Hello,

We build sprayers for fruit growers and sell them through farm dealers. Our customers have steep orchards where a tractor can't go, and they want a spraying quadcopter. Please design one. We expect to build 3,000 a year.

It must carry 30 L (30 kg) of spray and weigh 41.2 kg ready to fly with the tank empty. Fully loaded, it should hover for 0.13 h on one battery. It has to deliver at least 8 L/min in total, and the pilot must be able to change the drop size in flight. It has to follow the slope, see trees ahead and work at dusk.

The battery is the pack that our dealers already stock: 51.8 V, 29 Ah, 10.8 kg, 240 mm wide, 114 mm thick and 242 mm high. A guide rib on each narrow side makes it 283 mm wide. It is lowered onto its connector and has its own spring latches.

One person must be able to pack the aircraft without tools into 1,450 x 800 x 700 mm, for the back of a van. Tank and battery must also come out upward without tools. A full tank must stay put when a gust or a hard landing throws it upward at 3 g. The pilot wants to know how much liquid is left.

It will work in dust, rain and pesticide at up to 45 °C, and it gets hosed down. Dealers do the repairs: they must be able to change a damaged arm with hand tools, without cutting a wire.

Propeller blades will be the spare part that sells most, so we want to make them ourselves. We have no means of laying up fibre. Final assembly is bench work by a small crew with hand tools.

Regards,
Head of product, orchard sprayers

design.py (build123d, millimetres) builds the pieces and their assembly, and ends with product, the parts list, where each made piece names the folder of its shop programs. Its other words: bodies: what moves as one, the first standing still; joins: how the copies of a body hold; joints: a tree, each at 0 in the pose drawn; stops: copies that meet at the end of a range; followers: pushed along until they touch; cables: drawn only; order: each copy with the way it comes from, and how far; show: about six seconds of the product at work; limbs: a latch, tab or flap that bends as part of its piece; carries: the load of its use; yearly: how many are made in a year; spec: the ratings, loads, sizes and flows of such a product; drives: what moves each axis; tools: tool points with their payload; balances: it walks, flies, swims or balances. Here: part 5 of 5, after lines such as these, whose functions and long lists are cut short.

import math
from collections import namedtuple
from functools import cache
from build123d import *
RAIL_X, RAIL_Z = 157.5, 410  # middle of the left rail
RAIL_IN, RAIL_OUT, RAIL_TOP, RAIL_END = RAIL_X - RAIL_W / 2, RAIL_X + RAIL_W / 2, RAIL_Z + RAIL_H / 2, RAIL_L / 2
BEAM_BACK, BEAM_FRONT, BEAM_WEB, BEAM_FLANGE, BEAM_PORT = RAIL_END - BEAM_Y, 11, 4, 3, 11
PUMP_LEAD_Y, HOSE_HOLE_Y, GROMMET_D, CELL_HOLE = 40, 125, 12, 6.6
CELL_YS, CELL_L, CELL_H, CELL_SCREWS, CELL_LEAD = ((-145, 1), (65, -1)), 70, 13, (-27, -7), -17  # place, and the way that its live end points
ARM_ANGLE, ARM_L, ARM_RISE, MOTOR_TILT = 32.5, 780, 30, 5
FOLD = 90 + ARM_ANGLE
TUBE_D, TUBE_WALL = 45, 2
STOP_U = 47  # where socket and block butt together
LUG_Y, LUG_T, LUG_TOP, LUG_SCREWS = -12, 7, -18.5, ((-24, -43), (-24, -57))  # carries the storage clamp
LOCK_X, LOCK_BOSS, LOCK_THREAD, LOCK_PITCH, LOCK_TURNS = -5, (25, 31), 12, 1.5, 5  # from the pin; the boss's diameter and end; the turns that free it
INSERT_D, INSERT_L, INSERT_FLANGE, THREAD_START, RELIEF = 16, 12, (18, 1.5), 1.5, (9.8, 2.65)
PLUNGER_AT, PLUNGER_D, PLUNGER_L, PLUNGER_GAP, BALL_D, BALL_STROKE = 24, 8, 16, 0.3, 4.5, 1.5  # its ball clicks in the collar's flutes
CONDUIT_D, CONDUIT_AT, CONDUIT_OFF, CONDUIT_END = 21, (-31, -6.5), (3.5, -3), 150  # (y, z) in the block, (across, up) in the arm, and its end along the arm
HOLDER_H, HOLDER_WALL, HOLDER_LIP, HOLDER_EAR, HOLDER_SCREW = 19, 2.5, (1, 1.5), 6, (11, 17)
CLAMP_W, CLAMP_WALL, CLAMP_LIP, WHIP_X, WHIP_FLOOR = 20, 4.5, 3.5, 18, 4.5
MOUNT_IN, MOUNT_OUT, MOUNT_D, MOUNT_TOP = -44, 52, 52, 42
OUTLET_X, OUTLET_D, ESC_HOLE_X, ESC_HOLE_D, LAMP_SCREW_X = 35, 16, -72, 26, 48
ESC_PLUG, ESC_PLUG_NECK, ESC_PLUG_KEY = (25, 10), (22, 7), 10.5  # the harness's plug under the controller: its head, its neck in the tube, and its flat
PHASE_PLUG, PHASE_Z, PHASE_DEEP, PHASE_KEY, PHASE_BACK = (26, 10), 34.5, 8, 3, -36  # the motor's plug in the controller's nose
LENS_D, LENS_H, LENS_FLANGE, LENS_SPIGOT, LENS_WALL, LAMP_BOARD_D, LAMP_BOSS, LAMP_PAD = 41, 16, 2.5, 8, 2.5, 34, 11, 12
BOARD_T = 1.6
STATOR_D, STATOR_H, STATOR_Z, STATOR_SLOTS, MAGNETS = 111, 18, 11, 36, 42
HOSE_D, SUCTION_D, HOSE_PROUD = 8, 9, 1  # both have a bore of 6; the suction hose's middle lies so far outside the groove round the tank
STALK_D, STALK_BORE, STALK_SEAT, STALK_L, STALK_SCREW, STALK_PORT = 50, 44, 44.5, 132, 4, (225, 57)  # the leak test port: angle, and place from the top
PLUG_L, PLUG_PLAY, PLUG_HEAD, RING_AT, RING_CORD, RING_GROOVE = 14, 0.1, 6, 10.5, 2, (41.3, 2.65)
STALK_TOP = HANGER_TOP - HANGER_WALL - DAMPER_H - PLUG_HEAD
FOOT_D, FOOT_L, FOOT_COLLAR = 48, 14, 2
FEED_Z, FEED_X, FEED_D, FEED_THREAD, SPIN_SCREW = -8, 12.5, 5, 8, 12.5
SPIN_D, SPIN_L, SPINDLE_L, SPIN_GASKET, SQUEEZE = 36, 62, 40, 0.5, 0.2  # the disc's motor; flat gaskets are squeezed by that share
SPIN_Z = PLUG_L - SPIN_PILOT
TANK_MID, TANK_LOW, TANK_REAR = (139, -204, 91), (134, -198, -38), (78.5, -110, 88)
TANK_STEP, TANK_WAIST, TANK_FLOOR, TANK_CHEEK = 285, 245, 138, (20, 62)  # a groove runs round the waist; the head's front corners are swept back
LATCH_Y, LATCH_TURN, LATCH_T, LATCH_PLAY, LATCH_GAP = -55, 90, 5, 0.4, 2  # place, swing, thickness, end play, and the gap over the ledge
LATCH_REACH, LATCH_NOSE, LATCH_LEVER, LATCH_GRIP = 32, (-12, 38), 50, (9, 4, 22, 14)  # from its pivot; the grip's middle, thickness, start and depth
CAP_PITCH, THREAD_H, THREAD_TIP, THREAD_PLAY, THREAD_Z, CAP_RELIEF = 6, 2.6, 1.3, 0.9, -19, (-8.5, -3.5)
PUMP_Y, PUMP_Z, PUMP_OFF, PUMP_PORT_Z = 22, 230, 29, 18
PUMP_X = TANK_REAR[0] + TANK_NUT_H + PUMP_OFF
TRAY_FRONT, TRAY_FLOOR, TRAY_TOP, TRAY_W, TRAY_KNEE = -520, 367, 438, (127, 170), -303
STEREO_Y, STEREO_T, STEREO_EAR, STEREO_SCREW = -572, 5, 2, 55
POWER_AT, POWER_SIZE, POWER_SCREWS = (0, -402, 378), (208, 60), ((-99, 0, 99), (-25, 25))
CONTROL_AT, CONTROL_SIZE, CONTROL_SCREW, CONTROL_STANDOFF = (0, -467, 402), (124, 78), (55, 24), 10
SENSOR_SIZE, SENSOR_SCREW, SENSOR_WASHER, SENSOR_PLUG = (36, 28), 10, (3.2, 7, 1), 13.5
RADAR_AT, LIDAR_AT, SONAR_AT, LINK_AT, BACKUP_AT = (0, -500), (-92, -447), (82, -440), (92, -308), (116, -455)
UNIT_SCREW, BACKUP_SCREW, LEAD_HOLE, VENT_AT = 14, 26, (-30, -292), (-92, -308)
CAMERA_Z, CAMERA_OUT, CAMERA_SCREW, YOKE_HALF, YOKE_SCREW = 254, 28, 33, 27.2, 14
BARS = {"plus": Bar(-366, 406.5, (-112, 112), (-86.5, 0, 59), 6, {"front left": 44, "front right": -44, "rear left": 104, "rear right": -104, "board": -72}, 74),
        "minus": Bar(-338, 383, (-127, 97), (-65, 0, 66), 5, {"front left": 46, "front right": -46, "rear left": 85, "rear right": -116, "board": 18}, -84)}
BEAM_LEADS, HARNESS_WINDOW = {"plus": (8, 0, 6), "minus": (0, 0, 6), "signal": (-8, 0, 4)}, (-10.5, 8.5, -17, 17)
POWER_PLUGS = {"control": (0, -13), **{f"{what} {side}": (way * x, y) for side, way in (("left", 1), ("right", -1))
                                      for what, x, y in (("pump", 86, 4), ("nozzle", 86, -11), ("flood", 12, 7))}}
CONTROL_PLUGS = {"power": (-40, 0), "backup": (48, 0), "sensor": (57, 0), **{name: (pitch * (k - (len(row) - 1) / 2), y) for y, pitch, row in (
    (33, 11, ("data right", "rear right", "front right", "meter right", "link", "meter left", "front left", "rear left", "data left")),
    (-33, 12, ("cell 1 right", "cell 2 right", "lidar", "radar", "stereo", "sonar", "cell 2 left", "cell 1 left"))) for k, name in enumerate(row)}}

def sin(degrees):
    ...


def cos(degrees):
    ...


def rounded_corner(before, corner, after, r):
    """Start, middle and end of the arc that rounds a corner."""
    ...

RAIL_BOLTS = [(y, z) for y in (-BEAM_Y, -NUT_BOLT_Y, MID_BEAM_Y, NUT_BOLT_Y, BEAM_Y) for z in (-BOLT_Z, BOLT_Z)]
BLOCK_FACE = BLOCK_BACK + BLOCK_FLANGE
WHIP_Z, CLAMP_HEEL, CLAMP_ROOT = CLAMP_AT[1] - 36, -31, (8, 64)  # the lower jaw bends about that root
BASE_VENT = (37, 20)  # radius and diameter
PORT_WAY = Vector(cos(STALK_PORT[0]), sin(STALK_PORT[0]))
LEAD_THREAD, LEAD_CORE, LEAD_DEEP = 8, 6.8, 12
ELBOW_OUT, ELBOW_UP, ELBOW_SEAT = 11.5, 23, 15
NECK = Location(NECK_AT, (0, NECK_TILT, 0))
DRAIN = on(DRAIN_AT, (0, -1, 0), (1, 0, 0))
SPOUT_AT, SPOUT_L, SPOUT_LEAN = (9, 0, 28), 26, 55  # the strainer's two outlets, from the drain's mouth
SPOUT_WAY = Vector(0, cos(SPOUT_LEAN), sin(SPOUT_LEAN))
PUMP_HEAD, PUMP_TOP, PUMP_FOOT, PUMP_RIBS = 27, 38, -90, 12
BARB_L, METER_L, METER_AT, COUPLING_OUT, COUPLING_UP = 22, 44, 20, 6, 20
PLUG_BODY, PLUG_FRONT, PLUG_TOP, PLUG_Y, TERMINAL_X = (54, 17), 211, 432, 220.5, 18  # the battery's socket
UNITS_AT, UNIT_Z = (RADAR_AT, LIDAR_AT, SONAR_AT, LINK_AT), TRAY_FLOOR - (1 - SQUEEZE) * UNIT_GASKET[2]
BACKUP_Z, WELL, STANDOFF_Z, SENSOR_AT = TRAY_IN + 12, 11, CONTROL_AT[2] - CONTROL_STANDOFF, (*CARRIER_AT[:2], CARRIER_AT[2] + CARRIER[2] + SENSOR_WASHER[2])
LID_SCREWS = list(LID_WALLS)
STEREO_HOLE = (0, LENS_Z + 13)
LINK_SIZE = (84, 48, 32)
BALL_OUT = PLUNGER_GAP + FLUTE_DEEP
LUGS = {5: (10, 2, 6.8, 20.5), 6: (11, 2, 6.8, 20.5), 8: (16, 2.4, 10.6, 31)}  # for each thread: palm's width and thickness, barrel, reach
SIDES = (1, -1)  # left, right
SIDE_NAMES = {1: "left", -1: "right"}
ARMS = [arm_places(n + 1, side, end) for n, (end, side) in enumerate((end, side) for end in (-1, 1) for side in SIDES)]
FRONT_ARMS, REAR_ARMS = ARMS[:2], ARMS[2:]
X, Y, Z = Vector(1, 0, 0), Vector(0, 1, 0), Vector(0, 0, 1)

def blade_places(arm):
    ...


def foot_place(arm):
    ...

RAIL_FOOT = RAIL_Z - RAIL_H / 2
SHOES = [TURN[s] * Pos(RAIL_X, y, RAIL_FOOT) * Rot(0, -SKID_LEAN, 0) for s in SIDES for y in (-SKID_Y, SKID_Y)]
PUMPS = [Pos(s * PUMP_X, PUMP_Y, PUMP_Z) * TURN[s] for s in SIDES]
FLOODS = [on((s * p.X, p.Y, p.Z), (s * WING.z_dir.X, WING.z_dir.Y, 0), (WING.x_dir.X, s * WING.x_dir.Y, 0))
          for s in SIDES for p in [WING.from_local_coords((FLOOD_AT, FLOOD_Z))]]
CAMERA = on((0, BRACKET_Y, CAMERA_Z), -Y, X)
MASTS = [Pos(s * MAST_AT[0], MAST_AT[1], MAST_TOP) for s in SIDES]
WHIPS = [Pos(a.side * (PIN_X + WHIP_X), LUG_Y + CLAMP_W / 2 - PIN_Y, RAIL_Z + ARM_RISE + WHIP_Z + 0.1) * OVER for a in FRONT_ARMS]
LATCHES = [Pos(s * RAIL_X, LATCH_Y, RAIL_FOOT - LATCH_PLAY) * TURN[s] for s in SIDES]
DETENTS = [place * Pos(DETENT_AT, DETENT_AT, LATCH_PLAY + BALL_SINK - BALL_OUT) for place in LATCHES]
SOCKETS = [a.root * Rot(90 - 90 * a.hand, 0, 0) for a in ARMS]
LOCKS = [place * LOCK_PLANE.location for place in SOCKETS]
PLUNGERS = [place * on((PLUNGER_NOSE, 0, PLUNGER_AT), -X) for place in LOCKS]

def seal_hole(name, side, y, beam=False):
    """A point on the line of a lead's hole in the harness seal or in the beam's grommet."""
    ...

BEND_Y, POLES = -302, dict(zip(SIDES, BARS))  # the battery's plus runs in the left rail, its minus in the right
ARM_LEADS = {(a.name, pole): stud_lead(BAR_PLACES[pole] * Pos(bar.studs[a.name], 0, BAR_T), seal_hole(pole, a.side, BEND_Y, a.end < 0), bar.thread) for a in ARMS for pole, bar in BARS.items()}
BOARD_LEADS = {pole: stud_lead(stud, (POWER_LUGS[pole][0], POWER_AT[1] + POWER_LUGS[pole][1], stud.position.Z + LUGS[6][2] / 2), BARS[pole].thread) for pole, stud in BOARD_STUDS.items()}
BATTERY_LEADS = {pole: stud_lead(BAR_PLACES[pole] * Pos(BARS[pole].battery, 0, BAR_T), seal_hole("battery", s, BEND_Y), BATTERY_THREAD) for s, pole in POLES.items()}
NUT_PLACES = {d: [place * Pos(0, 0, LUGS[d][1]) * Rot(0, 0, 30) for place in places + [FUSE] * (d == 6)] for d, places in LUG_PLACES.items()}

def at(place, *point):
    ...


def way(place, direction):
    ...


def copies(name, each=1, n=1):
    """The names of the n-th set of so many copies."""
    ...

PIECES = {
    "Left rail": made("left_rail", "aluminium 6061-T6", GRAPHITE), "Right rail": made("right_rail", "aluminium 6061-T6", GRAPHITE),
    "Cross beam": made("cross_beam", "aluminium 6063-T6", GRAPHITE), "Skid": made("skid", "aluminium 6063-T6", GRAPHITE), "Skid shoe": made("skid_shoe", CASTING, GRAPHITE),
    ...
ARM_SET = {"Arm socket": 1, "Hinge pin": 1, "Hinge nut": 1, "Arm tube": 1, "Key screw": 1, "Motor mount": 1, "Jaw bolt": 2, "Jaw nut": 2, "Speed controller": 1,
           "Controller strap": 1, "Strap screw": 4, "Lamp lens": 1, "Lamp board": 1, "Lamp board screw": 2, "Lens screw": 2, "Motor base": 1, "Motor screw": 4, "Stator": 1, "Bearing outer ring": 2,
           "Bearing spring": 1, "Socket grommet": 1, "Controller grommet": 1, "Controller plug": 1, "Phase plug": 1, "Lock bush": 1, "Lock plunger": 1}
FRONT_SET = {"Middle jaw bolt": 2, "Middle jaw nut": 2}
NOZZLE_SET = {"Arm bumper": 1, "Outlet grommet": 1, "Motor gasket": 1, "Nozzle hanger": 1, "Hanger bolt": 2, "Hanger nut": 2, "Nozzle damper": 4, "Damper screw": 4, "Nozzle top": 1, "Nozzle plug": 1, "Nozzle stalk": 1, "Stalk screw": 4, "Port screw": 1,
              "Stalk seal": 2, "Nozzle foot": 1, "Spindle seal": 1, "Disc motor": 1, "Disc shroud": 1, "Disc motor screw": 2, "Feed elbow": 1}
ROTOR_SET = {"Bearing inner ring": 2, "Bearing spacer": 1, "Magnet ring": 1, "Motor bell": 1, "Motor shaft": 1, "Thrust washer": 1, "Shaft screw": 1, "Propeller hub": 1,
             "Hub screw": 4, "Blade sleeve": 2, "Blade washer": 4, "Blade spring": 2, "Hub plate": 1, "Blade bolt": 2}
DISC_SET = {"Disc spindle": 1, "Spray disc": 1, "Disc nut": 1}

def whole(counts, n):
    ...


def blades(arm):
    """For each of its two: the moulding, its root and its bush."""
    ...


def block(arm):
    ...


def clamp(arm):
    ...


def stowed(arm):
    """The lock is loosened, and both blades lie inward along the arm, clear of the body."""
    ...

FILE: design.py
BAR_PIECES = (("Bus bar-1", "Lead"), ("Return bar-1", "Return"))  # and what their studs, lugs, nuts and caps are called
BLADE_SPLAY = 5
BLADE_SWING = (-140, 133.5)  # a clockwise blade folds until it meets its twin
bodies = {"frame": ["Left rail-1"], "camera": ["Camera head-1"], "cap": ["Filler cap-1", "Cap gasket-1", "Vent valve-1"]}
joints = [{"name": "camera tilt", "type": "hinge", "on": "frame", "moves": "camera", "at": at(CAMERA, 0, 0, CAMERA_OUT), "axis": [1, 0, 0], "range": [-30, 90]},
          {"name": "filler cap", "type": "screw", "on": "frame", "moves": "cap", "at": at(NECK), "axis": way(NECK, Z), "pitch": CAP_PITCH, "range": [0, 1440], "comes_out": True}]
drives = [{"joint": "camera tilt", "by": ["Camera yoke-1", "Camera head-1"], "rated": 0.15, "peak": 0.3, "speed": 300}]
joins = [
    *(["Tank-1", seat, "rests"] for seat in copies("Tank seat", 4)), ["Filler basket-1", "Tank-1", "rests"],  # both lift out by hand, the tank once its latches are open
    *(["Tank-1", fitting, "weld"] for fitting in (*copies("Tank nut", 8), "Drain adaptor-1")), ["Tray lid-1", "Lid gasket-1", "glue"],
    *([bar, stud, "press"] for n, (bar, kind) in enumerate(BAR_PIECES, 1) for stud in (*copies(f"{kind} stud", 5), f"Battery stud-{n}")),
    *([f"{kind} nut-{n + 1}", f"{kind} cap-{n + 1}", "press"] for kind, d in (("Return", 5), ("Lead", 6), ("Battery", 8)) for n in range(len(NUT_PLACES[d]))),
    *(["Battery-1", guide, "snap"] for guide in copies("Battery guide", 2)),  # by the battery's own spring latches
    *([piece, "Filler cap-1", "press"] for piece in ("Cap gasket-1", "Vent valve-1")),
    *(["Stereo camera-1", lens, "glue"] for lens in copies("Stereo lens", 2)), *([f"Floodlight-{n}", f"Floodlight lens-{n}", "glue"] for n in (1, 2)),
    *(["Nose tray-1", grommet, "press"] for grommet in (*copies("Beam grommet", 2), *copies("Harness seal", 2), *copies("Tray grommet", 3), "Tray vent-1")),
    *([f"{SIDE_NAMES[s].title()} rail-1", grommet, "press"] for n, s in enumerate(SIDES, 1) for grommet in (*copies("Rail grommet", 2, n), *copies("Cell grommet", 2, n), f"Inner grommet-{n}"))]
stops, limbs, followers = [], [], []

for a in ARMS:
    n, name, mate = a.n, a.name, ARMS[(a.n + 1) % 4]
    bodies |= {f"{name} arm": whole(ARM_SET, n) + (whole(NOZZLE_SET, n - 2) if a.end > 0 else whole(FRONT_SET, n)), f"{name} rotor": whole(ROTOR_SET, n),
               f"{name} knob": [f"Lock knob-{n}", f"Lock cone-{n}", f"Knob pin-{n}"], f"{name} ball": [f"Plunger ball-{n}"]}
    first = stowed(mate) | {f"{mate.name} fold": FOLD} if a.end > 0 else {}
    joints += [
        {"name": f"{name} fold", "type": "hinge", "on": "frame", "moves": f"{name} arm", "at": at(a.pin), "axis": [0, 0, a.hand], "range": [0, FOLD],
         "after": stowed(a) | first, "holds_by": [f"Lock cone-{n}", f"Lock seat-{n}"]},  # when folded, the storage clamp holds it
        {"name": f"{name} lock", "type": "screw", "on": f"{name} arm", "moves": f"{name} knob", "at": at(LOCKS[n - 1]), "axis": way(LOCKS[n - 1], Z), "pitch": LOCK_PITCH,
         "range": [0, 360 * INSERT_L / LOCK_PITCH], "comes_out": True},
        {"name": f"{name} detent", "type": "slide", "on": f"{name} arm", "moves": f"{name} ball", "at": at(PLUNGERS[n - 1]), "axis": way(PLUNGERS[n - 1], -Z),
         "range": [BALL_OUT - BALL_STROKE, BALL_OUT]},
        {"name": f"{name} rotor", "type": "hinge", "on": f"{name} arm", "moves": f"{name} rotor", "at": at(a.motor), "axis": way(a.motor, -a.hand * Z)}]
    for k, (place, (blade, root, bush)) in enumerate(zip(blade_places(a), blades(a))):
        bodies[f"{name} blade {k + 1}"] = [blade, root, bush]
        joins += [[blade, root, "overmould"], [root, bush, "press"]]
        joints.append({"name": f"{name} blade {k + 1}", "type": "hinge", "on": f"{name} rotor", "moves": f"{name} blade {k + 1}", "at": at(place), "axis": way(place, Z),
                       "range": sorted(a.hand * end for end in BLADE_SWING), "holds_by": [f"Blade washer-{4 * n + 2 * k - 2}", root]})  # pressed by the wave washer
    drives.append({"joint": f"{name} rotor", "by": [f"Stator-{n}", f"Magnet ring-{n}"], "rated": 11, "peak": 18, "speed": 21600})  # 0.112 N m/A x 100 and 160 A
    stops += [{"joint": f"{name} fold", "at": 0, "between": [f"Arm socket-{n}", block(a)]}, {"joint": f"{name} fold", "at": FOLD, "between": [f"Arm tube-{n}", clamp(mate)]}]
    limbs.append({"name": f"{name} jaw", "of": clamp(a), "box": [[min(0, a.side * 65), CLAMP_ROOT[1], -1], [max(0, a.side * 65), 1 - WHIP_Z, CLAMP_W + 1]],
                  "at": at(a.block, a.side * CLAMP_ROOT[0], LUG_Y + CLAMP_W / 2, -CLAMP_ROOT[1]), "axis": way(a.block, a.side * Y), "range": [0, 6],
                  "with": [f"Link antenna-{n}", f"Link antenna nut-{n}"] if a.end < 0 else []})  # 75 N spring it open; it holds the folded arm with about 18 N m
    followers += [{"joint": f"{name} jaw", "between": [f"{name} jaw", f"Arm tube-{mate.n}"], "toward": -1},
                  {"joint": f"{name} detent", "between": [f"Plunger ball-{n}", f"Lock cone-{n}"], "toward": -1}]
    joins += [[block(a), bush, "press"] for bush in (*copies("Hinge bush", 2, n), f"Lock seat-{n}")] + [[f"Lock cone-{n}", f"Knob pin-{n}", "press"],
        [f"Motor base-{n}", f"Bearing outer ring-{2 * n - 1}", "press"], [f"Arm socket-{n}", f"Socket grommet-{n}", "press"], [f"Arm tube-{n}", f"Controller grommet-{n}", "press"],
        [f"Arm tube-{n}", f"Arm socket-{n}", "glue"], [f"Arm tube-{n}", f"Motor mount-{n}", "clamp"], [f"Arm tube-{n}", f"Controller strap-{n}", "clamp"],
        [f"{SIDE_NAMES[a.side].title()} rail-1", f"Hinge grommet-{n}", "press"],
        [f"Motor base-{n}", f"Stator-{n}", "glue"], [f"Motor bell-{n}", f"Magnet ring-{n}", "glue"], [f"Motor bell-{n}", f"Motor shaft-{n}", "press"]]
for n, a in enumerate(REAR_ARMS, 1):
    side = SIDE_NAMES[a.side]
    bodies |= {f"{side} disc": whole(DISC_SET, n), f"{side} pump": [f"Pump rotor-{n}"]}
    joints += [{"name": f"{side} disc", "type": "hinge", "on": f"{a.name} arm", "moves": f"{side} disc", "at": at(foot_place(a)), "axis": way(a.pod, Z)},
               {"name": f"{side} pump", "type": "hinge", "on": "frame", "moves": f"{side} pump", "at": at(PUMPS[n - 1]), "axis": [0, 0, 1]}]
    drives += [{"joint": f"{side} disc", "by": [f"Disc motor-{n}", f"Disc spindle-{n}"], "rated": 0.07, "peak": 0.15, "speed": 108000},  # 18000 rpm up to 1.6 L/min, 6000 at the full 5 L/min
               {"joint": f"{side} pump", "by": [f"Pump-{n}", f"Pump rotor-{n}"], "rated": 0.17, "peak": 0.4, "speed": 18000}]
    joins += [[f"Arm tube-{a.n}", f"Arm bumper-{n}", "glue"], [f"Nozzle foot-{n}", f"Spindle seal-{n}", "press"],
              [f"Arm tube-{a.n}", f"Outlet grommet-{n}", "press"], [f"Flow meter-{n}", f"Hose coupling-{n}", "snap"]]  # the coupling has a thumb latch
for n, (side, place, detent) in enumerate(zip(SIDE_NAMES.values(), LATCHES, DETENTS), 1):
    name, rail = f"{side} tank latch", f"{side.title()} rail-1"
    bodies |= {name: [f"Tank latch-{n}", f"Latch plunger-{n}"], f"{side} latch ball": [f"Latch ball-{n}"]}
    joints += [{"name": name, "type": "hinge", "on": "frame", "moves": name, "at": at(place), "axis": [0, 0, -1], "range": [0, LATCH_TURN], "holds_by": [f"Latch ball-{n}", rail]},
               {"name": f"{side} latch detent", "type": "slide", "on": name, "moves": f"{side} latch ball", "at": at(detent), "axis": [0, 0, -1], "range": [BALL_OUT - BALL_STROKE, BALL_OUT]}]
    stops += [{"joint": name, "at": end, "between": [f"Tank latch-{n}", rail]} for end in (0, LATCH_TURN)]
    followers.append({"joint": f"{side} latch detent", "between": [f"Latch ball-{n}", rail], "toward": -1})


# ---- Order of assembly
def put(names, direction=None, travel=60, **more):
    return {"put": [names] if isinstance(names, str) else list(names), **({"from": list(direction), "travel": travel} if direction is not None else {}), **more}


def group(name, steps, direction, travel, **more):
    return [{"group": name, "steps": steps}, put(f"@{name}", direction, travel, **more)]


def frame_steps():
    left, right = ([put(f"{SIDE_NAMES[s].title()} rail-1"), put(copies("Rail spacer", len(RAIL_BOLTS), n), -s * X, 30), put(f"Inner grommet-{n}", -s * X, 15),
                    put(copies("Rail grommet", 2, n), -Z, 15), put(copies("Cell grommet", 2, n), Z, 15)] for n, s in enumerate(SIDES, 1))
    steps = [*left, put(copies("Cross beam", 3), -X), *group("right rail", right, -X, 60)]
    for n, s in enumerate(SIDES, 1):
        steps += [put(copies("Mid beam screw", 2, n), s * X), put(f"Battery guide-{n}", -s * X), put(copies("Guide screw", 4, n), -s * X, 20)]
    for a in ARMS:
        up, down = copies("Hinge bush", 2, a.n)
        steps += group(f"{a.name} block", [put(block(a)), put(f"Lock seat-{a.n}", a.end * Y, 15), put(up, Z, 20), put(down, -Z, 20)], a.side * X, 40)
        steps += [put(copies("Beam bolt", 2, a.n) + copies("Block bolt", 2, a.n), a.side * X, 130), put(copies("Block nut", 2, a.n), -a.side * X, 15),
                  put(f"Hinge grommet-{a.n}", a.side * X, 100), put(f"Conduit holder-{a.n}", a.side * X, 90), put(copies("Holder screw", 2, a.n), a.side * X, 90)]
    steps += [put(copies("Skid shoe", 4), -Z), put(copies("Shoe screw", 16), -Z, 50)]
    for n, place in enumerate(SHOES[::2], 1):
        steps += [put(f"Skid-{n}", way(place, -Z)), put(copies("Skid bolt", 2, n), way(place, X), 50), put(copies("Skid nut", 2, n), way(place, -X), 15)]
    return steps + [put(copies("Overload stop", 4), Z, 15), put(copies("Load cell", 4), Z), put(copies("Cell screw", 8), Z, 30), put(copies("Tank seat", 4), Z, 20), put(copies("Seat screw", 8), Z, 20),
                    put("Battery socket-1", -Y, 50), put(copies("Socket screw", 2), Y, 20)]


def nose_steps():
    steps = [put("Nose tray-1"), put([*copies("Tray grommet", 2), "Tray vent-1"], Z, 80), put("Tray grommet-3", Y, 20),
             put(copies("Board damper", 4) + copies("Board standoff", 4), Z, 90), put(copies("Board damper screw", 4) + copies("Board standoff screw", 4), -Z, 40),
             put("Lamp hanger-1", -Z), put(copies("Bracket screw", 2), Z, 90), put(copies("Bracket nut", 2), -Z, 20),
             put("Lamp bracket-1", Y, 30), put(copies("Lamp bar screw", 4), -Y, 20), put(copies("Lamp bar nut", 4), Y, 20)]
    steps += group("stereo head", [put("Stereo housing-1"), put(["Stereo camera-1", *copies("Stereo lens", 2)], Y, 80),
                                   put(copies("Camera standoff", 2), Y, 70)], -Y, 40)
    steps += [put(copies("Standoff screw", 2), Y, 20), put(copies("Unit gasket", 4), -Z, 15),
              put(["Radar-1", "Lidar-1", "Ultrasonic ranger-1", "Link module-1"], -Z, 15), put(copies("Sensor screw", 8), Z, 90)]
    for n, place in enumerate(FLOODS, 1):
        steps += [put([f"Floodlight-{n}", f"Floodlight lens-{n}"], way(place, Z), 40), put(copies("Floodlight screw", 4, n), way(place, Z), 45),
                  put(copies("Floodlight nut", 4, n), way(place, -Z), 20)]
    steps += [put(["Camera yoke-1", "Camera head-1"], -Y, 40), put(copies("Camera screw", 2), -Y), put(copies("Camera nut", 2), Y, 20),
              *(put(screw, s * X, 10) for screw, s in zip(copies("Yoke screw", 2), SIDES))]
    steps += [put("Power board-1", Z, 100), put(copies("Power board screw", 6), Z, 90)]
    for n, (bar, kind) in reversed(list(enumerate(BAR_PIECES, 1))):  # the lower bar first, each with its lead to the power board
        steps += [*group(f"studded {bar}", [put(bar), put([*copies(f"{kind} stud", 5), f"Battery stud-{n}"], -Z, 25)], Z, 100), put(copies("Bar screw", 3, n), Z, 90)]
        steps += [put(name, Z, 80) for name in (*("Feed fuse-1", "Lead nut-6", "Lead cap-6") * (n == 1), f"{kind} lug-5", f"{kind} nut-5", f"{kind} cap-5")]
    steps += group("sensor", [put("Sensor carrier-1"), put(copies("Sensor board washer", 2), Z, 10), put("Sensor board-1", Z, 10), put(copies("Sensor board screw", 2), Z, 15)], Z, 100)
    return group("nose", steps + [put(copies("Carrier screw", 4), Z, 90)], -Y, 60) + [put(copies("Tray screw", 4), -Y, 20)]


def wiring_steps():
    """The finished leads come through the open windows; the slit seals go round them, and the minus lugs are bolted down before the plus leads cross over."""
    steps = [put(copies("Beam grommet", 2), -Y, 20), put(copies("Harness seal", 2), -Y, 10)]
    for n, (_, kind) in reversed(list(enumerate(BAR_PIECES, 1))):
        steps += [put([*copies(f"{kind} {what}", len(ARMS)), f"Battery {what}-{n}"], Z, 80) for what in ("lug", "nut", "cap")]
    return steps + [put("Flight control board-1", Z, 90), put(copies("Control board screw", 4), Z, 80), put("Backup battery-1", Z, 100), put(copies("Backup screw", 2), Z, 100)]


def arm_steps(a):
    n, out, up, side = a.n, way(a.pod, X), way(a.pod, Z), way(a.pod, Y)
    inward, down, other = way(a.pod, -X), way(a.pod, -Z), way(a.pod, -Y)
    outers, inners, lenses, washers = (copies(name, each, n) for name, each in (("Bearing outer ring", 2), ("Bearing inner ring", 2), ("Lens screw", 2), ("Blade washer", 4)))
    motor = [put(f"Motor base-{n}"), put([outers[0], inners[0]], down, 25), put([f"Bearing spacer-{n}", f"Bearing spring-{n}"], up, 40),
             put([outers[1], inners[1]], up, 25), put(f"Stator-{n}", up, 40),
             *group(f"{a.name} bell", [put(f"Motor bell-{n}"), put(f"Motor shaft-{n}", up), put(f"Magnet ring-{n}", down, 20)], up, 50),
             put(f"Thrust washer-{n}", down, 15), put(f"Shaft screw-{n}", down, 25)]
    steps = [put(f"Arm socket-{n}"), put(f"Lock bush-{n}", a.end * Y, 40), put(f"Socket grommet-{n}", out, 80), put(f"Arm tube-{n}", out, 80), put(f"Key screw-{n}", Z, 20),
             put(f"Controller grommet-{n}", up, 15), put(f"Controller plug-{n}", up, 20), put(f"Motor mount-{n}", out, 110),
             put(copies("Jaw bolt", 2, n), side, 45), put(copies("Jaw nut", 2, n), other, 30),
             *group(f"{a.name} lamp", [put(f"Lamp lens-{n}"), put(f"Lamp board-{n}", inward, 20), put(copies("Lamp board screw", 2, n), inward, 25)], out, 30),
             put(lenses[0], side, 25), put(lenses[1], other, 25),
             *group(f"{a.name} controller", [put(f"Speed controller-{n}"), put(f"Phase plug-{n}", out, 15)], up, 40), put(f"Controller strap-{n}", down), put(copies("Strap screw", 4, n), down),
             *group(f"{a.name} motor", motor, up, 30), put(copies("Motor screw", 4, n), down, 80)]
    if a.end > 0:
        k = n - 2
        seals, screws = copies("Stalk seal", 2, k), copies("Stalk screw", 4, k)
        drive = [put(f"Nozzle foot-{k}"), put(seals[1], up, 20), put(f"Spindle seal-{k}", down, 20), put(f"Feed elbow-{k}", out, 20), put(f"Motor gasket-{k}", up, 20),
                 put([f"Disc motor-{k}", f"Disc spindle-{k}"], up), put(f"Disc shroud-{k}", down, 30),
                 put(copies("Disc motor screw", 2, k), down, 50), put(f"Spray disc-{k}", down, 25), put(f"Disc nut-{k}", down, 15)]
        nozzle = [put(f"Nozzle top-{k}"), put(seals[0], down, 20), put(f"Nozzle plug-{k}", up, 25), put(f"Nozzle stalk-{k}", down, 30),
                  *group(f"{a.name} disc drive", drive, down, 90), put(screws[::2], side, 20), put(screws[1::2], other, 20), put(f"Port screw-{k}", way(a.pod, PORT_WAY), 20),
                  put(copies("Nozzle damper", 4, k), up, 20), put(f"Nozzle hanger-{k}", up, 40), put(copies("Damper screw", 4, k), up, 25)]
        steps += [put(f"Arm bumper-{k}", Z, 20), put(f"Outlet grommet-{k}", down, 20), *group(f"{a.name} nozzle", nozzle, down, 30), put(copies("Hanger bolt", 2, k), side, 50), put(copies("Hanger nut", 2, k), other, 35)]
    else:
        steps += [put(copies("Middle jaw bolt", 2, n), side, 45), put(copies("Middle jaw nut", 2, n), other, 30)]
    fitting = [*group(f"{a.name} arm", steps, out, 110), put(f"Hinge pin-{n}", Z, 85), put(f"Hinge nut-{n}", -Z, 20),
               put(clamp(a), path=[[0, 0, a.end * 14], [a.side * 110, 0, 0]]), put(copies("Clamp screw", 2, n), -a.end * Y, 35),
               *group(f"{a.name} knob", [put(f"Lock cone-{n}"), put(f"Lock knob-{n}", a.end * Y, 20), put(f"Knob pin-{n}", Z, 20)], a.end * Y, 45),
               put([f"Lock plunger-{n}", f"Plunger ball-{n}"], a.hand * Z, 25)]
    propeller = [put(f"Propeller hub-{n}", up, 20), put(copies("Hub screw", 4, n), up, 35), put(copies("Blade sleeve", 2, n), up, 15), put(washers[::2], up, 20),
                 *(step for blade, root, bush in blades(a) for step in group(f"bushed {blade}", [put(root), put(blade, up, 20), put(bush, up, 20)], up, 40)),
                 put(washers[1::2], up, 15), put(copies("Blade spring", 2, n), up, 15), put(f"Hub plate-{n}", up, 15), put(copies("Blade bolt", 2, n), up, 40)]
    return fitting, propeller


def tank_steps():
    steps, up = [put("Tank-1"), put("Drain adaptor-1", -Y, 30), put(copies("Tank nut", 4, 1), X, 70), put(copies("Tank nut", 4, 2), -X, 70), put("Sump strainer-1", -Y, 60)], way(NECK, Z)
    for n, s in enumerate(SIDES, 1):
        steps += [*group(f"{SIDE_NAMES[s]} pump", [put([f"Pump-{n}", f"Pump rotor-{n}"]), put(f"Hose barb-{n}", -Y, 20), put(f"Flow meter-{n}", Y, 20)], s * X, 70),
                  put(copies("Pump screw", 4, n), s * X, 70)]
    return group("tank unit", steps, Z, 420) + [put(copies("Hose coupling", 2), Y, 15), put("Filler basket-1", up, 80),
                                                *group("cap", [put("Filler cap-1"), put(["Cap gasket-1", "Vent valve-1"], way(NECK, -Z), 30)], up, 25, lead=CAP_PITCH, at=at(NECK))]


def latch_steps():
    """Each latch comes up open and is turned over its ledge; its plunger is screwed in last, to just under the latch's face."""
    steps = []
    for n, place in enumerate(LATCHES, 1):
        steps += [put(f"Tank latch-{n}", -Z, 30, turn={"at": at(place), "axis": [0, 0, -1], "angle": LATCH_TURN}),
                  *(put(f"Latch {piece}-{n}", -Z, 30) for piece in ("sleeve", "washer", "screw")), put([f"Latch plunger-{n}", f"Latch ball-{n}"], -Z, 25)]
    return steps


order = [*frame_steps(), *nose_steps(), *(step for a in ARMS for step in arm_steps(a)[0]), *wiring_steps(),
         put(copies("Link antenna nut", 2), Y, 20), put(copies("Link antenna", 2), -Z, 20), put("Tail cover-1", Y, 40), put(copies("Tail screw", 4), Y, 130),
         *group("lid", [put("Tray lid-1"), put("Lid gasket-1", -Z, 20)], Z, 80), put(copies("Lid screw", len(LID_SCREWS)), Z, 30),
         *group("cover", [put("Front cover-1"), put(copies("RTK antenna", 2), Z, 20), put(copies("Antenna nut", 2), -Z, 90)], Z, 150), put(copies("Cover screw", 4), -Z, 125),
         *tank_steps(), *latch_steps(), put("Battery-1", Z, 280), *(step for a in ARMS for step in arm_steps(a)[1])]


def run(body, radius, *corners, place=Location(), side=1):
    """A way on one body through corners, each rounded; the right side mirrors the left."""
    points = [Vector(side * p.X, p.Y, p.Z) for p in ((place * Pos(c)).position for c in corners)]
    ways = [(b - a).normalized() for a, b in zip(points, points[1:])]
    spots = [(points[0], ways[0])]
    for k in range(1, len(points) - 1):
        start, middle, end = rounded_corner(*points[k - 1:k + 2], radius)
        spots += [(start, ways[k - 1]), (middle, (ways[k - 1] + ways[k]).normalized()), (end, ways[k])]
    spots.append((points[-1], ways[-1]))
    return [[body, list(p), list(w)] for k, (p, w) in enumerate(spots) if k == 0 or (p - spots[k - 1][0]).length > 0.3]


def cable(d, finish, *runs):
    return {"d": d, "finish": finish, "through": [spot for r in runs for spot in r]}


def lug(lead):
    """Straight out of a lug's barrel, and on to the lead's first bend."""
    _, _, barrel, reach = LUGS[lead.thread]
    return [*(at(lead.place, reach + more, 0, barrel / 2) for more in (-1, 7)), lead.bend]


def plug(name, height, power=False):
    """From a board's plug straight up to that height."""
    (x, y), (x0, y0, z0) = (POWER_PLUGS if power else CONTROL_PLUGS)[name], POWER_AT if power else CONTROL_AT
    return [(x0 + x, y0 + y, z) for z in (z0 + BOARD_T, height)]


def to_rail(name, lane, z):
    """On the left: along the tray's side wall in that lane and at that height, up to the lead's hole in the harness seal."""
    x, _, hole = seal_hole(name, 1, 0)
    return [(lane, -398, z), (lane + 2, -330, z), (x - 2, BEND_Y - 3, z), (x, BEND_Y + 13, hole)]


def spot(arm, body, place, point, heading):
    """A point and heading that are given on the left side."""
    p, w = Vector(at(place, *point)), Vector(way(place, heading)).normalized()
    return [body, [arm.side * p.X, p.Y, p.Z], [arm.side * w.X, w.Y, w.Z]]


def in_conduit(arm, y=0, z=0):
    """So far off the conduit's middle: from its holder, past the hinge pin and through the socket's grommet, to its end in the tube."""
    k = 2 * (arm.end > 0)
    return [spot(arm, "frame", ARMS[k].block, (BLOCK_FACE + HOLDER_H, CONDUIT_AT[0] + y, CONDUIT_AT[1] + z), X),
            *(spot(arm, f"{arm.name} arm", SOCKETS[k], (u, CONDUIT_OFF[0] + y, CONDUIT_OFF[1] + z), X) for u in (STOP_U, CONDUIT_END))]


def way_out(arm, name):
    """On the left: where a lead leaves the block's cable way."""
    return at(ARMS[2 * (arm.end > 0)].block, BLOCK_FACE - 2, *HINGE_LANES[name][0])


def rear_turn(name):
    (corner, turn), (x, y, z) = REAR_TURNS[name], way_out(REAR_ARMS[0], name)
    return [corner, (turn, y, z), (x + 2, y, z)]


def through_hinge(arm, name, end_angle):
    """The fold draws the conduit 60 mm out of the tube; it is stiff enough to push itself back, with the leads that are tied into its end.
    Beyond it they lie in five loose turns, which can give 130 mm."""
    left, (y, z), (start, end) = ARMS[2 * (arm.end > 0)], HINGE_LANES[name][1], COIL_SPAN
    first, steps = math.degrees(math.atan2(left.hand * z, left.hand * y)), 4 * COIL_TURNS
    twist = 360 * COIL_TURNS + (end_angle - first + 90) % 360 - 90

    def wound(k):
        angle, r = first + twist * min(1, (k - 0.6) / (steps - 1.2)), min(COIL_R, 4 + 2.8 * k)
        return Vector(start + (end - start) * k / steps, r * cos(angle), r * sin(angle))

    return in_conduit(arm, y, z) + [spot(arm, f"{arm.name} arm", left.pod, wound(k), wound(k + 0.1) - wound(k - 0.1)) for k in range(1, steps + 1)]


RED, JACKET, HOSE = "red rubber", "black rubber", "#e6e6e2 plastic"
BEAM_FOOT, COIL_SPAN, COIL_TURNS, COIL_R, PLUG_FOOT = RAIL_FOOT - 15, (175 - ARM_L, -165), 5, 13.5, TUBE_D / 2 - ESC_PLUG_NECK[1]
HINGE_LANES = {"hose": ((-36.5, -8.5), (-4.2, 0.3)), "plus": ((-29.6, -10.3), (1.3, -5)), "minus": ((-23.5, -10.3), (5.3, -0.2)),
               "signal": ((-30.3, -5.5), (-0.3, 5.6)), "nozzle": ((-25.5, -5.3), (3.9, 4.8))}  # (y, z) in the block's cable way, and in the conduit
ESC_LEADS = {"plus": (-3.5, 3.2, -3, 50), "minus": (-3.5, -3.2, -3, 125), "signal": (2.5, 0, -8.5, 250)}  # under the plug (x, y), the height along the tube, and the angle at which the turns end
REAR_TURNS = {"hose": ((153, 217, 404), 153), "plus": ((163, 205, 401), 151), "minus": ((159, 207, 389.5), 156.5), "signal": ((152.5, 217.5, 387.5), 163),
              "nozzle": ((164, 205, 388), 166)}  # in the left rail's end: a corner, and the x from which each lead turns out into the hinge
COLOURS, LINK_BACK, LINK_Z = {"plus": RED, "minus": JACKET, "signal": JACKET}, LINK_AT[1] + LINK_SIZE[1] / 2, UNIT_Z - 14
cables = []
for s, front, rear in zip(SIDES, FRONT_ARMS, REAR_ARMS):
    side, left_front, left_rear = SIDE_NAMES[s], ARMS[0], ARMS[2]

    def on_frame(radius, *corners):
        return run("frame", radius, *corners, side=s)

    def on_arm(arm, radius, *corners):
        return run(f"{arm.name} arm", radius, *corners, place=(left_front if arm.end < 0 else left_rear).pod, side=s)

    def in_rail(name, y):
        return seal_hole(name, 1, y)

    def from_bar(lead):
        return [(s * x, y, z) for x, y, z in lug(lead)]

    back = RAIL_END - BEAM_WEB
    x, _, z = in_rail("battery", 0)
    cables.append(cable(11, COLOURS[POLES[s]], on_frame(33, *from_bar(BATTERY_LEADS[POLES[s]]), (x, 70, z), (x - 0.5, 125, z + 3), (x - 0.5, 322, z + 3),
                                                        (TERMINAL_X, 345, RAIL_Z), (TERMINAL_X, back, RAIL_Z))))
    cables.append(cable(3.5, JACKET, on_frame(11, *plug("data left", 424), *to_rail("data", 144, 423), in_rail("data", 110), (156, 170, 423), (156, 296, 423), (29, 305, 418), (29, back, 417))))
    for pole, (dx, v, level_in, angle) in ESC_LEADS.items():
        d = BEAM_LEADS[pole][2]
        r, to_plug = 3 * d, ((-105, v, level_in), (ESC_HOLE_X + dx, v, level_in), (ESC_HOLE_X + dx, v, PLUG_FOOT))
        lane = pole if pole in BARS else "nozzle"  # which is free in front
        x, y, z = way_out(front, lane)
        start = [*from_bar(ARM_LEADS[front.name, pole]), seal_hole(pole, 1, y, True), (132, y, z)] if pole in BARS else [
            *plug("front left", 434), (22, -345, 434), seal_hole(pole, 1, BEND_Y, True), seal_hole(pole, 1, y + 9, True), (118, y + 9, z), (142, y, z)]
        cables.append(cable(d, COLOURS[pole], on_frame(r, *start, (x, y, z)), through_hinge(front, lane, angle), on_arm(front, r, *to_plug)))
        start = from_bar(ARM_LEADS[rear.name, pole]) if pole in BARS else [*plug("rear left", 420), (60, -421, 420), (100, -424, 420), *to_rail(pole, 143, RAIL_Z)]
        cables.append(cable(d, COLOURS[pole], on_frame(r, *start, in_rail(pole, 194 if pole == "plus" else 177), *rear_turn(pole)), through_hinge(rear, pole, angle), on_arm(rear, r, *to_plug)))
    for arm in (front, rear):
        cables.append(cable(CONDUIT_D, JACKET, in_conduit(arm)))  # slit corrugated nylon, bore 17
        cables += [cable(6, finish, run(f"{arm.name} arm", 18, (PHASE_BACK, y, PHASE_Z), (-27, y, PHASE_Z), (-8, lane, 32), (6, lane, 32), (BASE_VENT[0], 0.8 * y, 32),
                                        (BASE_VENT[0], 0.8 * y, MOUNT_TOP + STATOR_Z), place=arm.pod)) for y, lane, finish in ((-8, -10, RED), (0, 9.5, JACKET), (8, 16.5, "yellow rubber"))]
        cables.append(cable(2.5, JACKET, run(f"{arm.name} arm", 8, (ESC_HOLE_X + 7.5, 0, PLUG_FOOT), (ESC_HOLE_X + 7.5, 0, 7), (-30, -LAMP_PAD, 7), (20, -LAMP_PAD, 0), (MOUNT_OUT, -LAMP_PAD, 0), place=arm.pod)))
    cables.append(cable(3.5, JACKET, on_frame(11, *plug("nozzle left", 394, True), *to_rail("nozzle", 144, 386), in_rail("nozzle", 177), *rear_turn("nozzle")),
                        through_hinge(rear, "nozzle", 195), on_arm(rear, 11, (-105, -8, -11), (33.5, -3.5, -7), (31.8, -3, -29), (24, 0, -45.5), (10, 0, -45.5))))
    cables.append(cable(3.5, JACKET, on_arm(rear, 11, (0, 0, STALK_TOP + PLUG_HEAD + 2 - LEAD_DEEP), (0, 0, STALK_TOP - STALK_L + SPIN_Z + SPIN_L))))
    port, elbow_y, feed = PUMP_Z + PUMP_PORT_Z, PUMP_Y + PUMP_HEAD + METER_L + COUPLING_OUT, FOOT_D / 2 + ELBOW_OUT
    cables.append(cable(HOSE_D, HOSE, on_frame(24, (PUMP_X, elbow_y, port + COUPLING_UP), (PUMP_X, elbow_y, port + 36), (RAIL_X, HOSE_HOLE_Y - 1, 322), (RAIL_X, HOSE_HOLE_Y, 402),
                                               (RAIL_X - 4, 180, 400), *rear_turn("hose")), through_hinge(rear, "hose", 320),
                        on_arm(rear, 25, (-105, 7, -12), (-45, 4, -9), (-10, 2, 6), (34.5, 1.5, 6), (36.5, 1.5, -26), (50, 0, -64), (feed, 0, -110),
                               (feed, 0, STALK_TOP - STALK_L + FEED_Z + ELBOW_UP - ELBOW_SEAT))))
    outlet = [at(DRAIN, *(Vector(SPOUT_AT) + SPOUT_WAY * (SPOUT_L + more))) for more in (0, 22)]
    x, y, rise = TANK_LOW[0] + HOSE_PROUD, TANK_LOW[1] - HOSE_PROUD, (SPOUT_AT[0] + 3, TANK_LOW[1] - SUCTION_D / 2 - 1)
    cables.append(cable(SUCTION_D, "clear", on_frame(28, *outlet, (*rise, TANK_WAIST - 40), (*rise, TANK_WAIST), (60, y, TANK_WAIST), (x - 28, y, TANK_WAIST), (x, y + 28, TANK_WAIST),
                                                     (x, -66, TANK_WAIST), (PUMP_X, -42, port), (PUMP_X, PUMP_Y - PUMP_HEAD - BARB_L, port))))
    cables.append(cable(3.5, JACKET, on_frame(11, *plug("pump left", 400, True), (100, -406, 400), *to_rail("pump", 139, 392), in_rail("pump", 0),
                                              (RAIL_X - 2, PUMP_LEAD_Y, 400), (RAIL_X - 2, PUMP_LEAD_Y, 305), (PUMP_X + 22, PUMP_Y, 274), (PUMP_X + 22, PUMP_Y, PUMP_Z + PUMP_TOP - 8))))
    cables.append(cable(3.5, JACKET, on_frame(11, *plug("meter left", 415), (40, -420, 415), (100, -418, 414), *to_rail("meter", 144, 392), in_rail("meter", 0), (RAIL_X + 2, PUMP_LEAD_Y, 396),
                                              (RAIL_X + 2, PUMP_LEAD_Y, 277), (PUMP_X, PUMP_Y + PUMP_HEAD + METER_AT, 277), (PUMP_X, PUMP_Y + PUMP_HEAD + METER_AT, port + 17))))
    for k, y in enumerate((y + end * CELL_LEAD for y, end in CELL_YS), 1):
        name, z = f"cell {k}", 436 - 4 * k
        cables.append(cable(3.5, JACKET, on_frame(11, *plug(f"{name} left", z), *to_rail(name, 146 - 4 * k, z - 2), in_rail(name, y - 40), (RAIL_X, y, 423), (RAIL_X, y, RAIL_TOP))))
    back, hole = FLOODS[0], (abs(LEAD_HOLE[0]), LEAD_HOLE[1])
    cables.append(cable(4, JACKET, on_frame(13, *plug("flood left", 428, True), (12, -330, 428), (*hole, 428), (*hole, 325), at(back, -10, 0, -24), at(back, -10, 0, 0))))
    x, y = LINK_AT[0] + 7 * s, LINK_BACK + 20 + 2 * s
    cables.append(cable(2.5, JACKET, run("frame", 9, at(MASTS[s < 0], 0, 0, -11), at(MASTS[s < 0], 0, 0, -48), (s * 130, -250, 470), (s * 30, -245, 452),
                                         (s * 30, -245, BEAM_FOOT), (x, y, BEAM_FOOT), (x, LINK_BACK, BEAM_FOOT))))
    whip = WHIPS[s < 0].position
    cables.append(cable(2.5, JACKET, run("frame", 9, (whip.X - s * 5.5, whip.Y, whip.Z - 6), (s * 205, -222, 345), (s * 150, -268, LINK_Z),
                                         (LINK_AT[0] + 20 * s, -268, LINK_Z), (LINK_AT[0] + 20 * s, LINK_BACK, LINK_Z))))

cables += [
    cable(6, RED, run("frame", 18, *lug(BOARD_LEADS["plus"])[::2], (*BOARD_LEADS["plus"].bend[:2], POWER_AT[2] + BOARD_T))),
    cable(6, JACKET, run("frame", 18, *lug(BOARD_LEADS["minus"])[:2], (27, -383, 398), *((*BOARD_LEADS["minus"].bend[:2], z) for z in (398, POWER_AT[2] + BOARD_T)))),
    cable(4, JACKET, run("frame", 13, *plug("power", 428), (CONTROL_AT[0] + CONTROL_PLUGS["power"][0], POWER_AT[1] + POWER_PLUGS["control"][1], 428), *plug("control", 428, True)[::-1])),
    cable(3, JACKET, run("frame", 10, *plug("backup", 434), (BACKUP_AT[0], BACKUP_AT[1] - 10, 434), (BACKUP_AT[0], BACKUP_AT[1] - 10, BACKUP_Z + 36))),
    cable(3, JACKET, run("frame", 10, *plug("lidar", 418), (-60, -468, 418), (*LIDAR_AT, 412), (*LIDAR_AT, UNIT_Z))),
    cable(3, JACKET, run("frame", 10, *plug("sonar", 418), (60, -468, 418), (*SONAR_AT, 410), (*SONAR_AT, UNIT_Z))),
    cable(3, JACKET, run("frame", 10, *plug("radar", 420), (-24, -512, 420), (-24, -512, 382), (*RADAR_AT, 382), (*RADAR_AT, UNIT_Z))),
    cable(4, JACKET, run("frame", 12, *plug("stereo", STEREO_HOLE[1]), (0, TRAY_FRONT + 6, STEREO_HOLE[1]), (0, STEREO_Y + STEREO_T + 16, STEREO_HOLE[1]))),
    cable(3.5, JACKET, run("frame", 11, *plug("link", 434), (0, -320, 434), (0, -320, 381), (*LINK_AT, 381), (*LINK_AT, UNIT_Z))),
    cable(2.5, JACKET, run("frame", 8, *plug("sensor", 414), (75, SENSOR_AT[1], 414), *((x, SENSOR_AT[1], SENSOR_AT[2] + BOARD_T + 2) for x in (75, SENSOR_PLUG)))),
    cable(3.5, JACKET, run("frame", 11, (LINK_AT[0] - 32, LINK_BACK, LINK_Z - 6), (LINK_AT[0] - 32, -268, LINK_Z - 6), (0, -268, 300), (-20, -286, 288), (-20, -322, 288), (-22, -322, CAMERA_Z + 11)))]

flows = [{"of": "water", "in": at(NECK, 0, 0, -80), "out": at(DRAIN, *(Vector(SPOUT_AT) + SPOUT_WAY * (SPOUT_L - 2))), "bore": 5},
         *({"of": "water", "in": at(foot_place(a), FOOT_D / 2 + ELBOW_OUT, 0, FEED_Z + ELBOW_UP - 3), "out": at(foot_place(a), FEED_X, 0, -FOOT_L - 1), "bore": 4} for a in REAR_ARMS)]
SPIN = {f"{a.name} rotor": 1440 for a in ARMS} | {f"{side} {what}": 2880 for side in SIDE_NAMES.values() for what in ("disc", "pump")}
product = {
    "name": "Agricultural spraying quadcopter", "yearly": 3000, "balances": True,
    "pieces": PIECES, "bodies": bodies, "joins": joins, "joints": joints, "stops": stops, "limbs": limbs, "followers": followers, "drives": drives, "order": order,
    "tools": [{"on": "Tank-1", "at": [0, -55, 370], "payload_kg": 30}],
    "carries": [{"on": ["Tank-1"], "newtons": 295}],
    # Supply: the battery gives 51.8 V, 205 A in loaded hover and 640 A for seconds, through its socket and one 35 mm2 silicone cable in each rail
    # to two 20 x 3 copper bus bars, on M8 studs; every stud is capped. The pack limits that current itself, and its button opens its electronic switch, which cuts every drive.
    # 51.8 V, 4 x 51 A (160 A for seconds): studs of the bars, an 8 mm2 pair through each hinge and arm, keyed plug, speed controller, phase plug, three 10 mm2 leads, stator. No brakes or encoders.
    # Each speed controller takes its orders on a pulse line of its own from the flight control board, and feeds 12 V, 0.1 A to the lamp board at its arm's tip.
    # 51.8 V, 10 A through the 30 A fuse on the plus bar to the power board, whose own fuses break 1500 A.
    # There 2 x 1.2 A and 2 x 2.9 A, each behind a 5 A fuse: a three-core lead to each pump and disc motor, which have their own drivers.
    # Every signal that runs beside battery voltage (pulse, speed, pump, nozzle) passes 2.2 kOhm, a 4.7 V clamp and 470 Ohm, and bears 58.8 V for good.
    # 51.8 V, 0.6 A behind a 1 A fuse and a switching transistor to both floodlights. Four fused 100 V converters give the flight control board 12 V each:
    # 0.2 A for processor and sensor board alone, 0.75 A for the link module, 0.7 A for the stereo camera, 0.7 A for the other sensors and the backup battery's charger.
    # The backup battery (11.1 V) stands in for the first two, each through its own diode, for as long as the processor holds its transistor on: it lets go on the ground.
    # Each 12 V lead from the flight control board has its own resetting fuse. One bus, with short stubs, serves stereo camera, radar, lidar and ultrasonic ranger;
    # a slow one the four load cells and the battery's data lead (left rail). The socket's thermistor (right rail) and the flow meters have inputs of their own.
    # The sensor board has 3.3 V and its serial bus over a limp six-core lead.
    # The link module has a serial line, and feeds and reads the pilot camera over an Ethernet lead. Coaxial leads join it to the two RTK and the two link antennas.
    # Liquid, 5 L/min a side at about 1 bar: sump strainer, a clear hose to each pump, flow meter, quick coupling, a hose through rail, hinge and rear arm,
    # feed elbow, disc. Air follows through the cap's vent valve. The couplings, the plugs at pumps and meters and both latches are let go before the tank is lifted out.
    "cables": cables,
    "show": [
        {"light": True, "seconds": 0.3},
        {"move": SPIN | {"camera tilt": 75}, "seconds": 2, "steady": True},
        *(step for pair_of_arms in (FRONT_ARMS, REAR_ARMS) for step in (
            {"move": {k: v for a in pair_of_arms for k, v in stowed(a).items()}, "seconds": 0.75},
            {"move": {f"{a.name} fold": FOLD for a in pair_of_arms}, "seconds": 1.25}))],
    "spec": {"grams": 41200, "volts": 51.8, "watts": 10600, "run_hours": 0.13, "flows": flows,
             "loads": [{"on": f"Motor base-{a.n}", "newtons": 373, "way": way(a.motor, Z), "at": at(a.motor)} for a in ARMS[::2]]  # peak thrust, 38 kgf
             + [{"on": f"Tank latch-{n}", "newtons": 500, "way": [0, 0, 1], "at": at(place, 4 - LATCH_REACH, sum(LATCH_NOSE) / 2, -LATCH_T)}
                for n, place in enumerate(LATCHES, 1)]},  # the full tank, thrown upward with 3 g
}
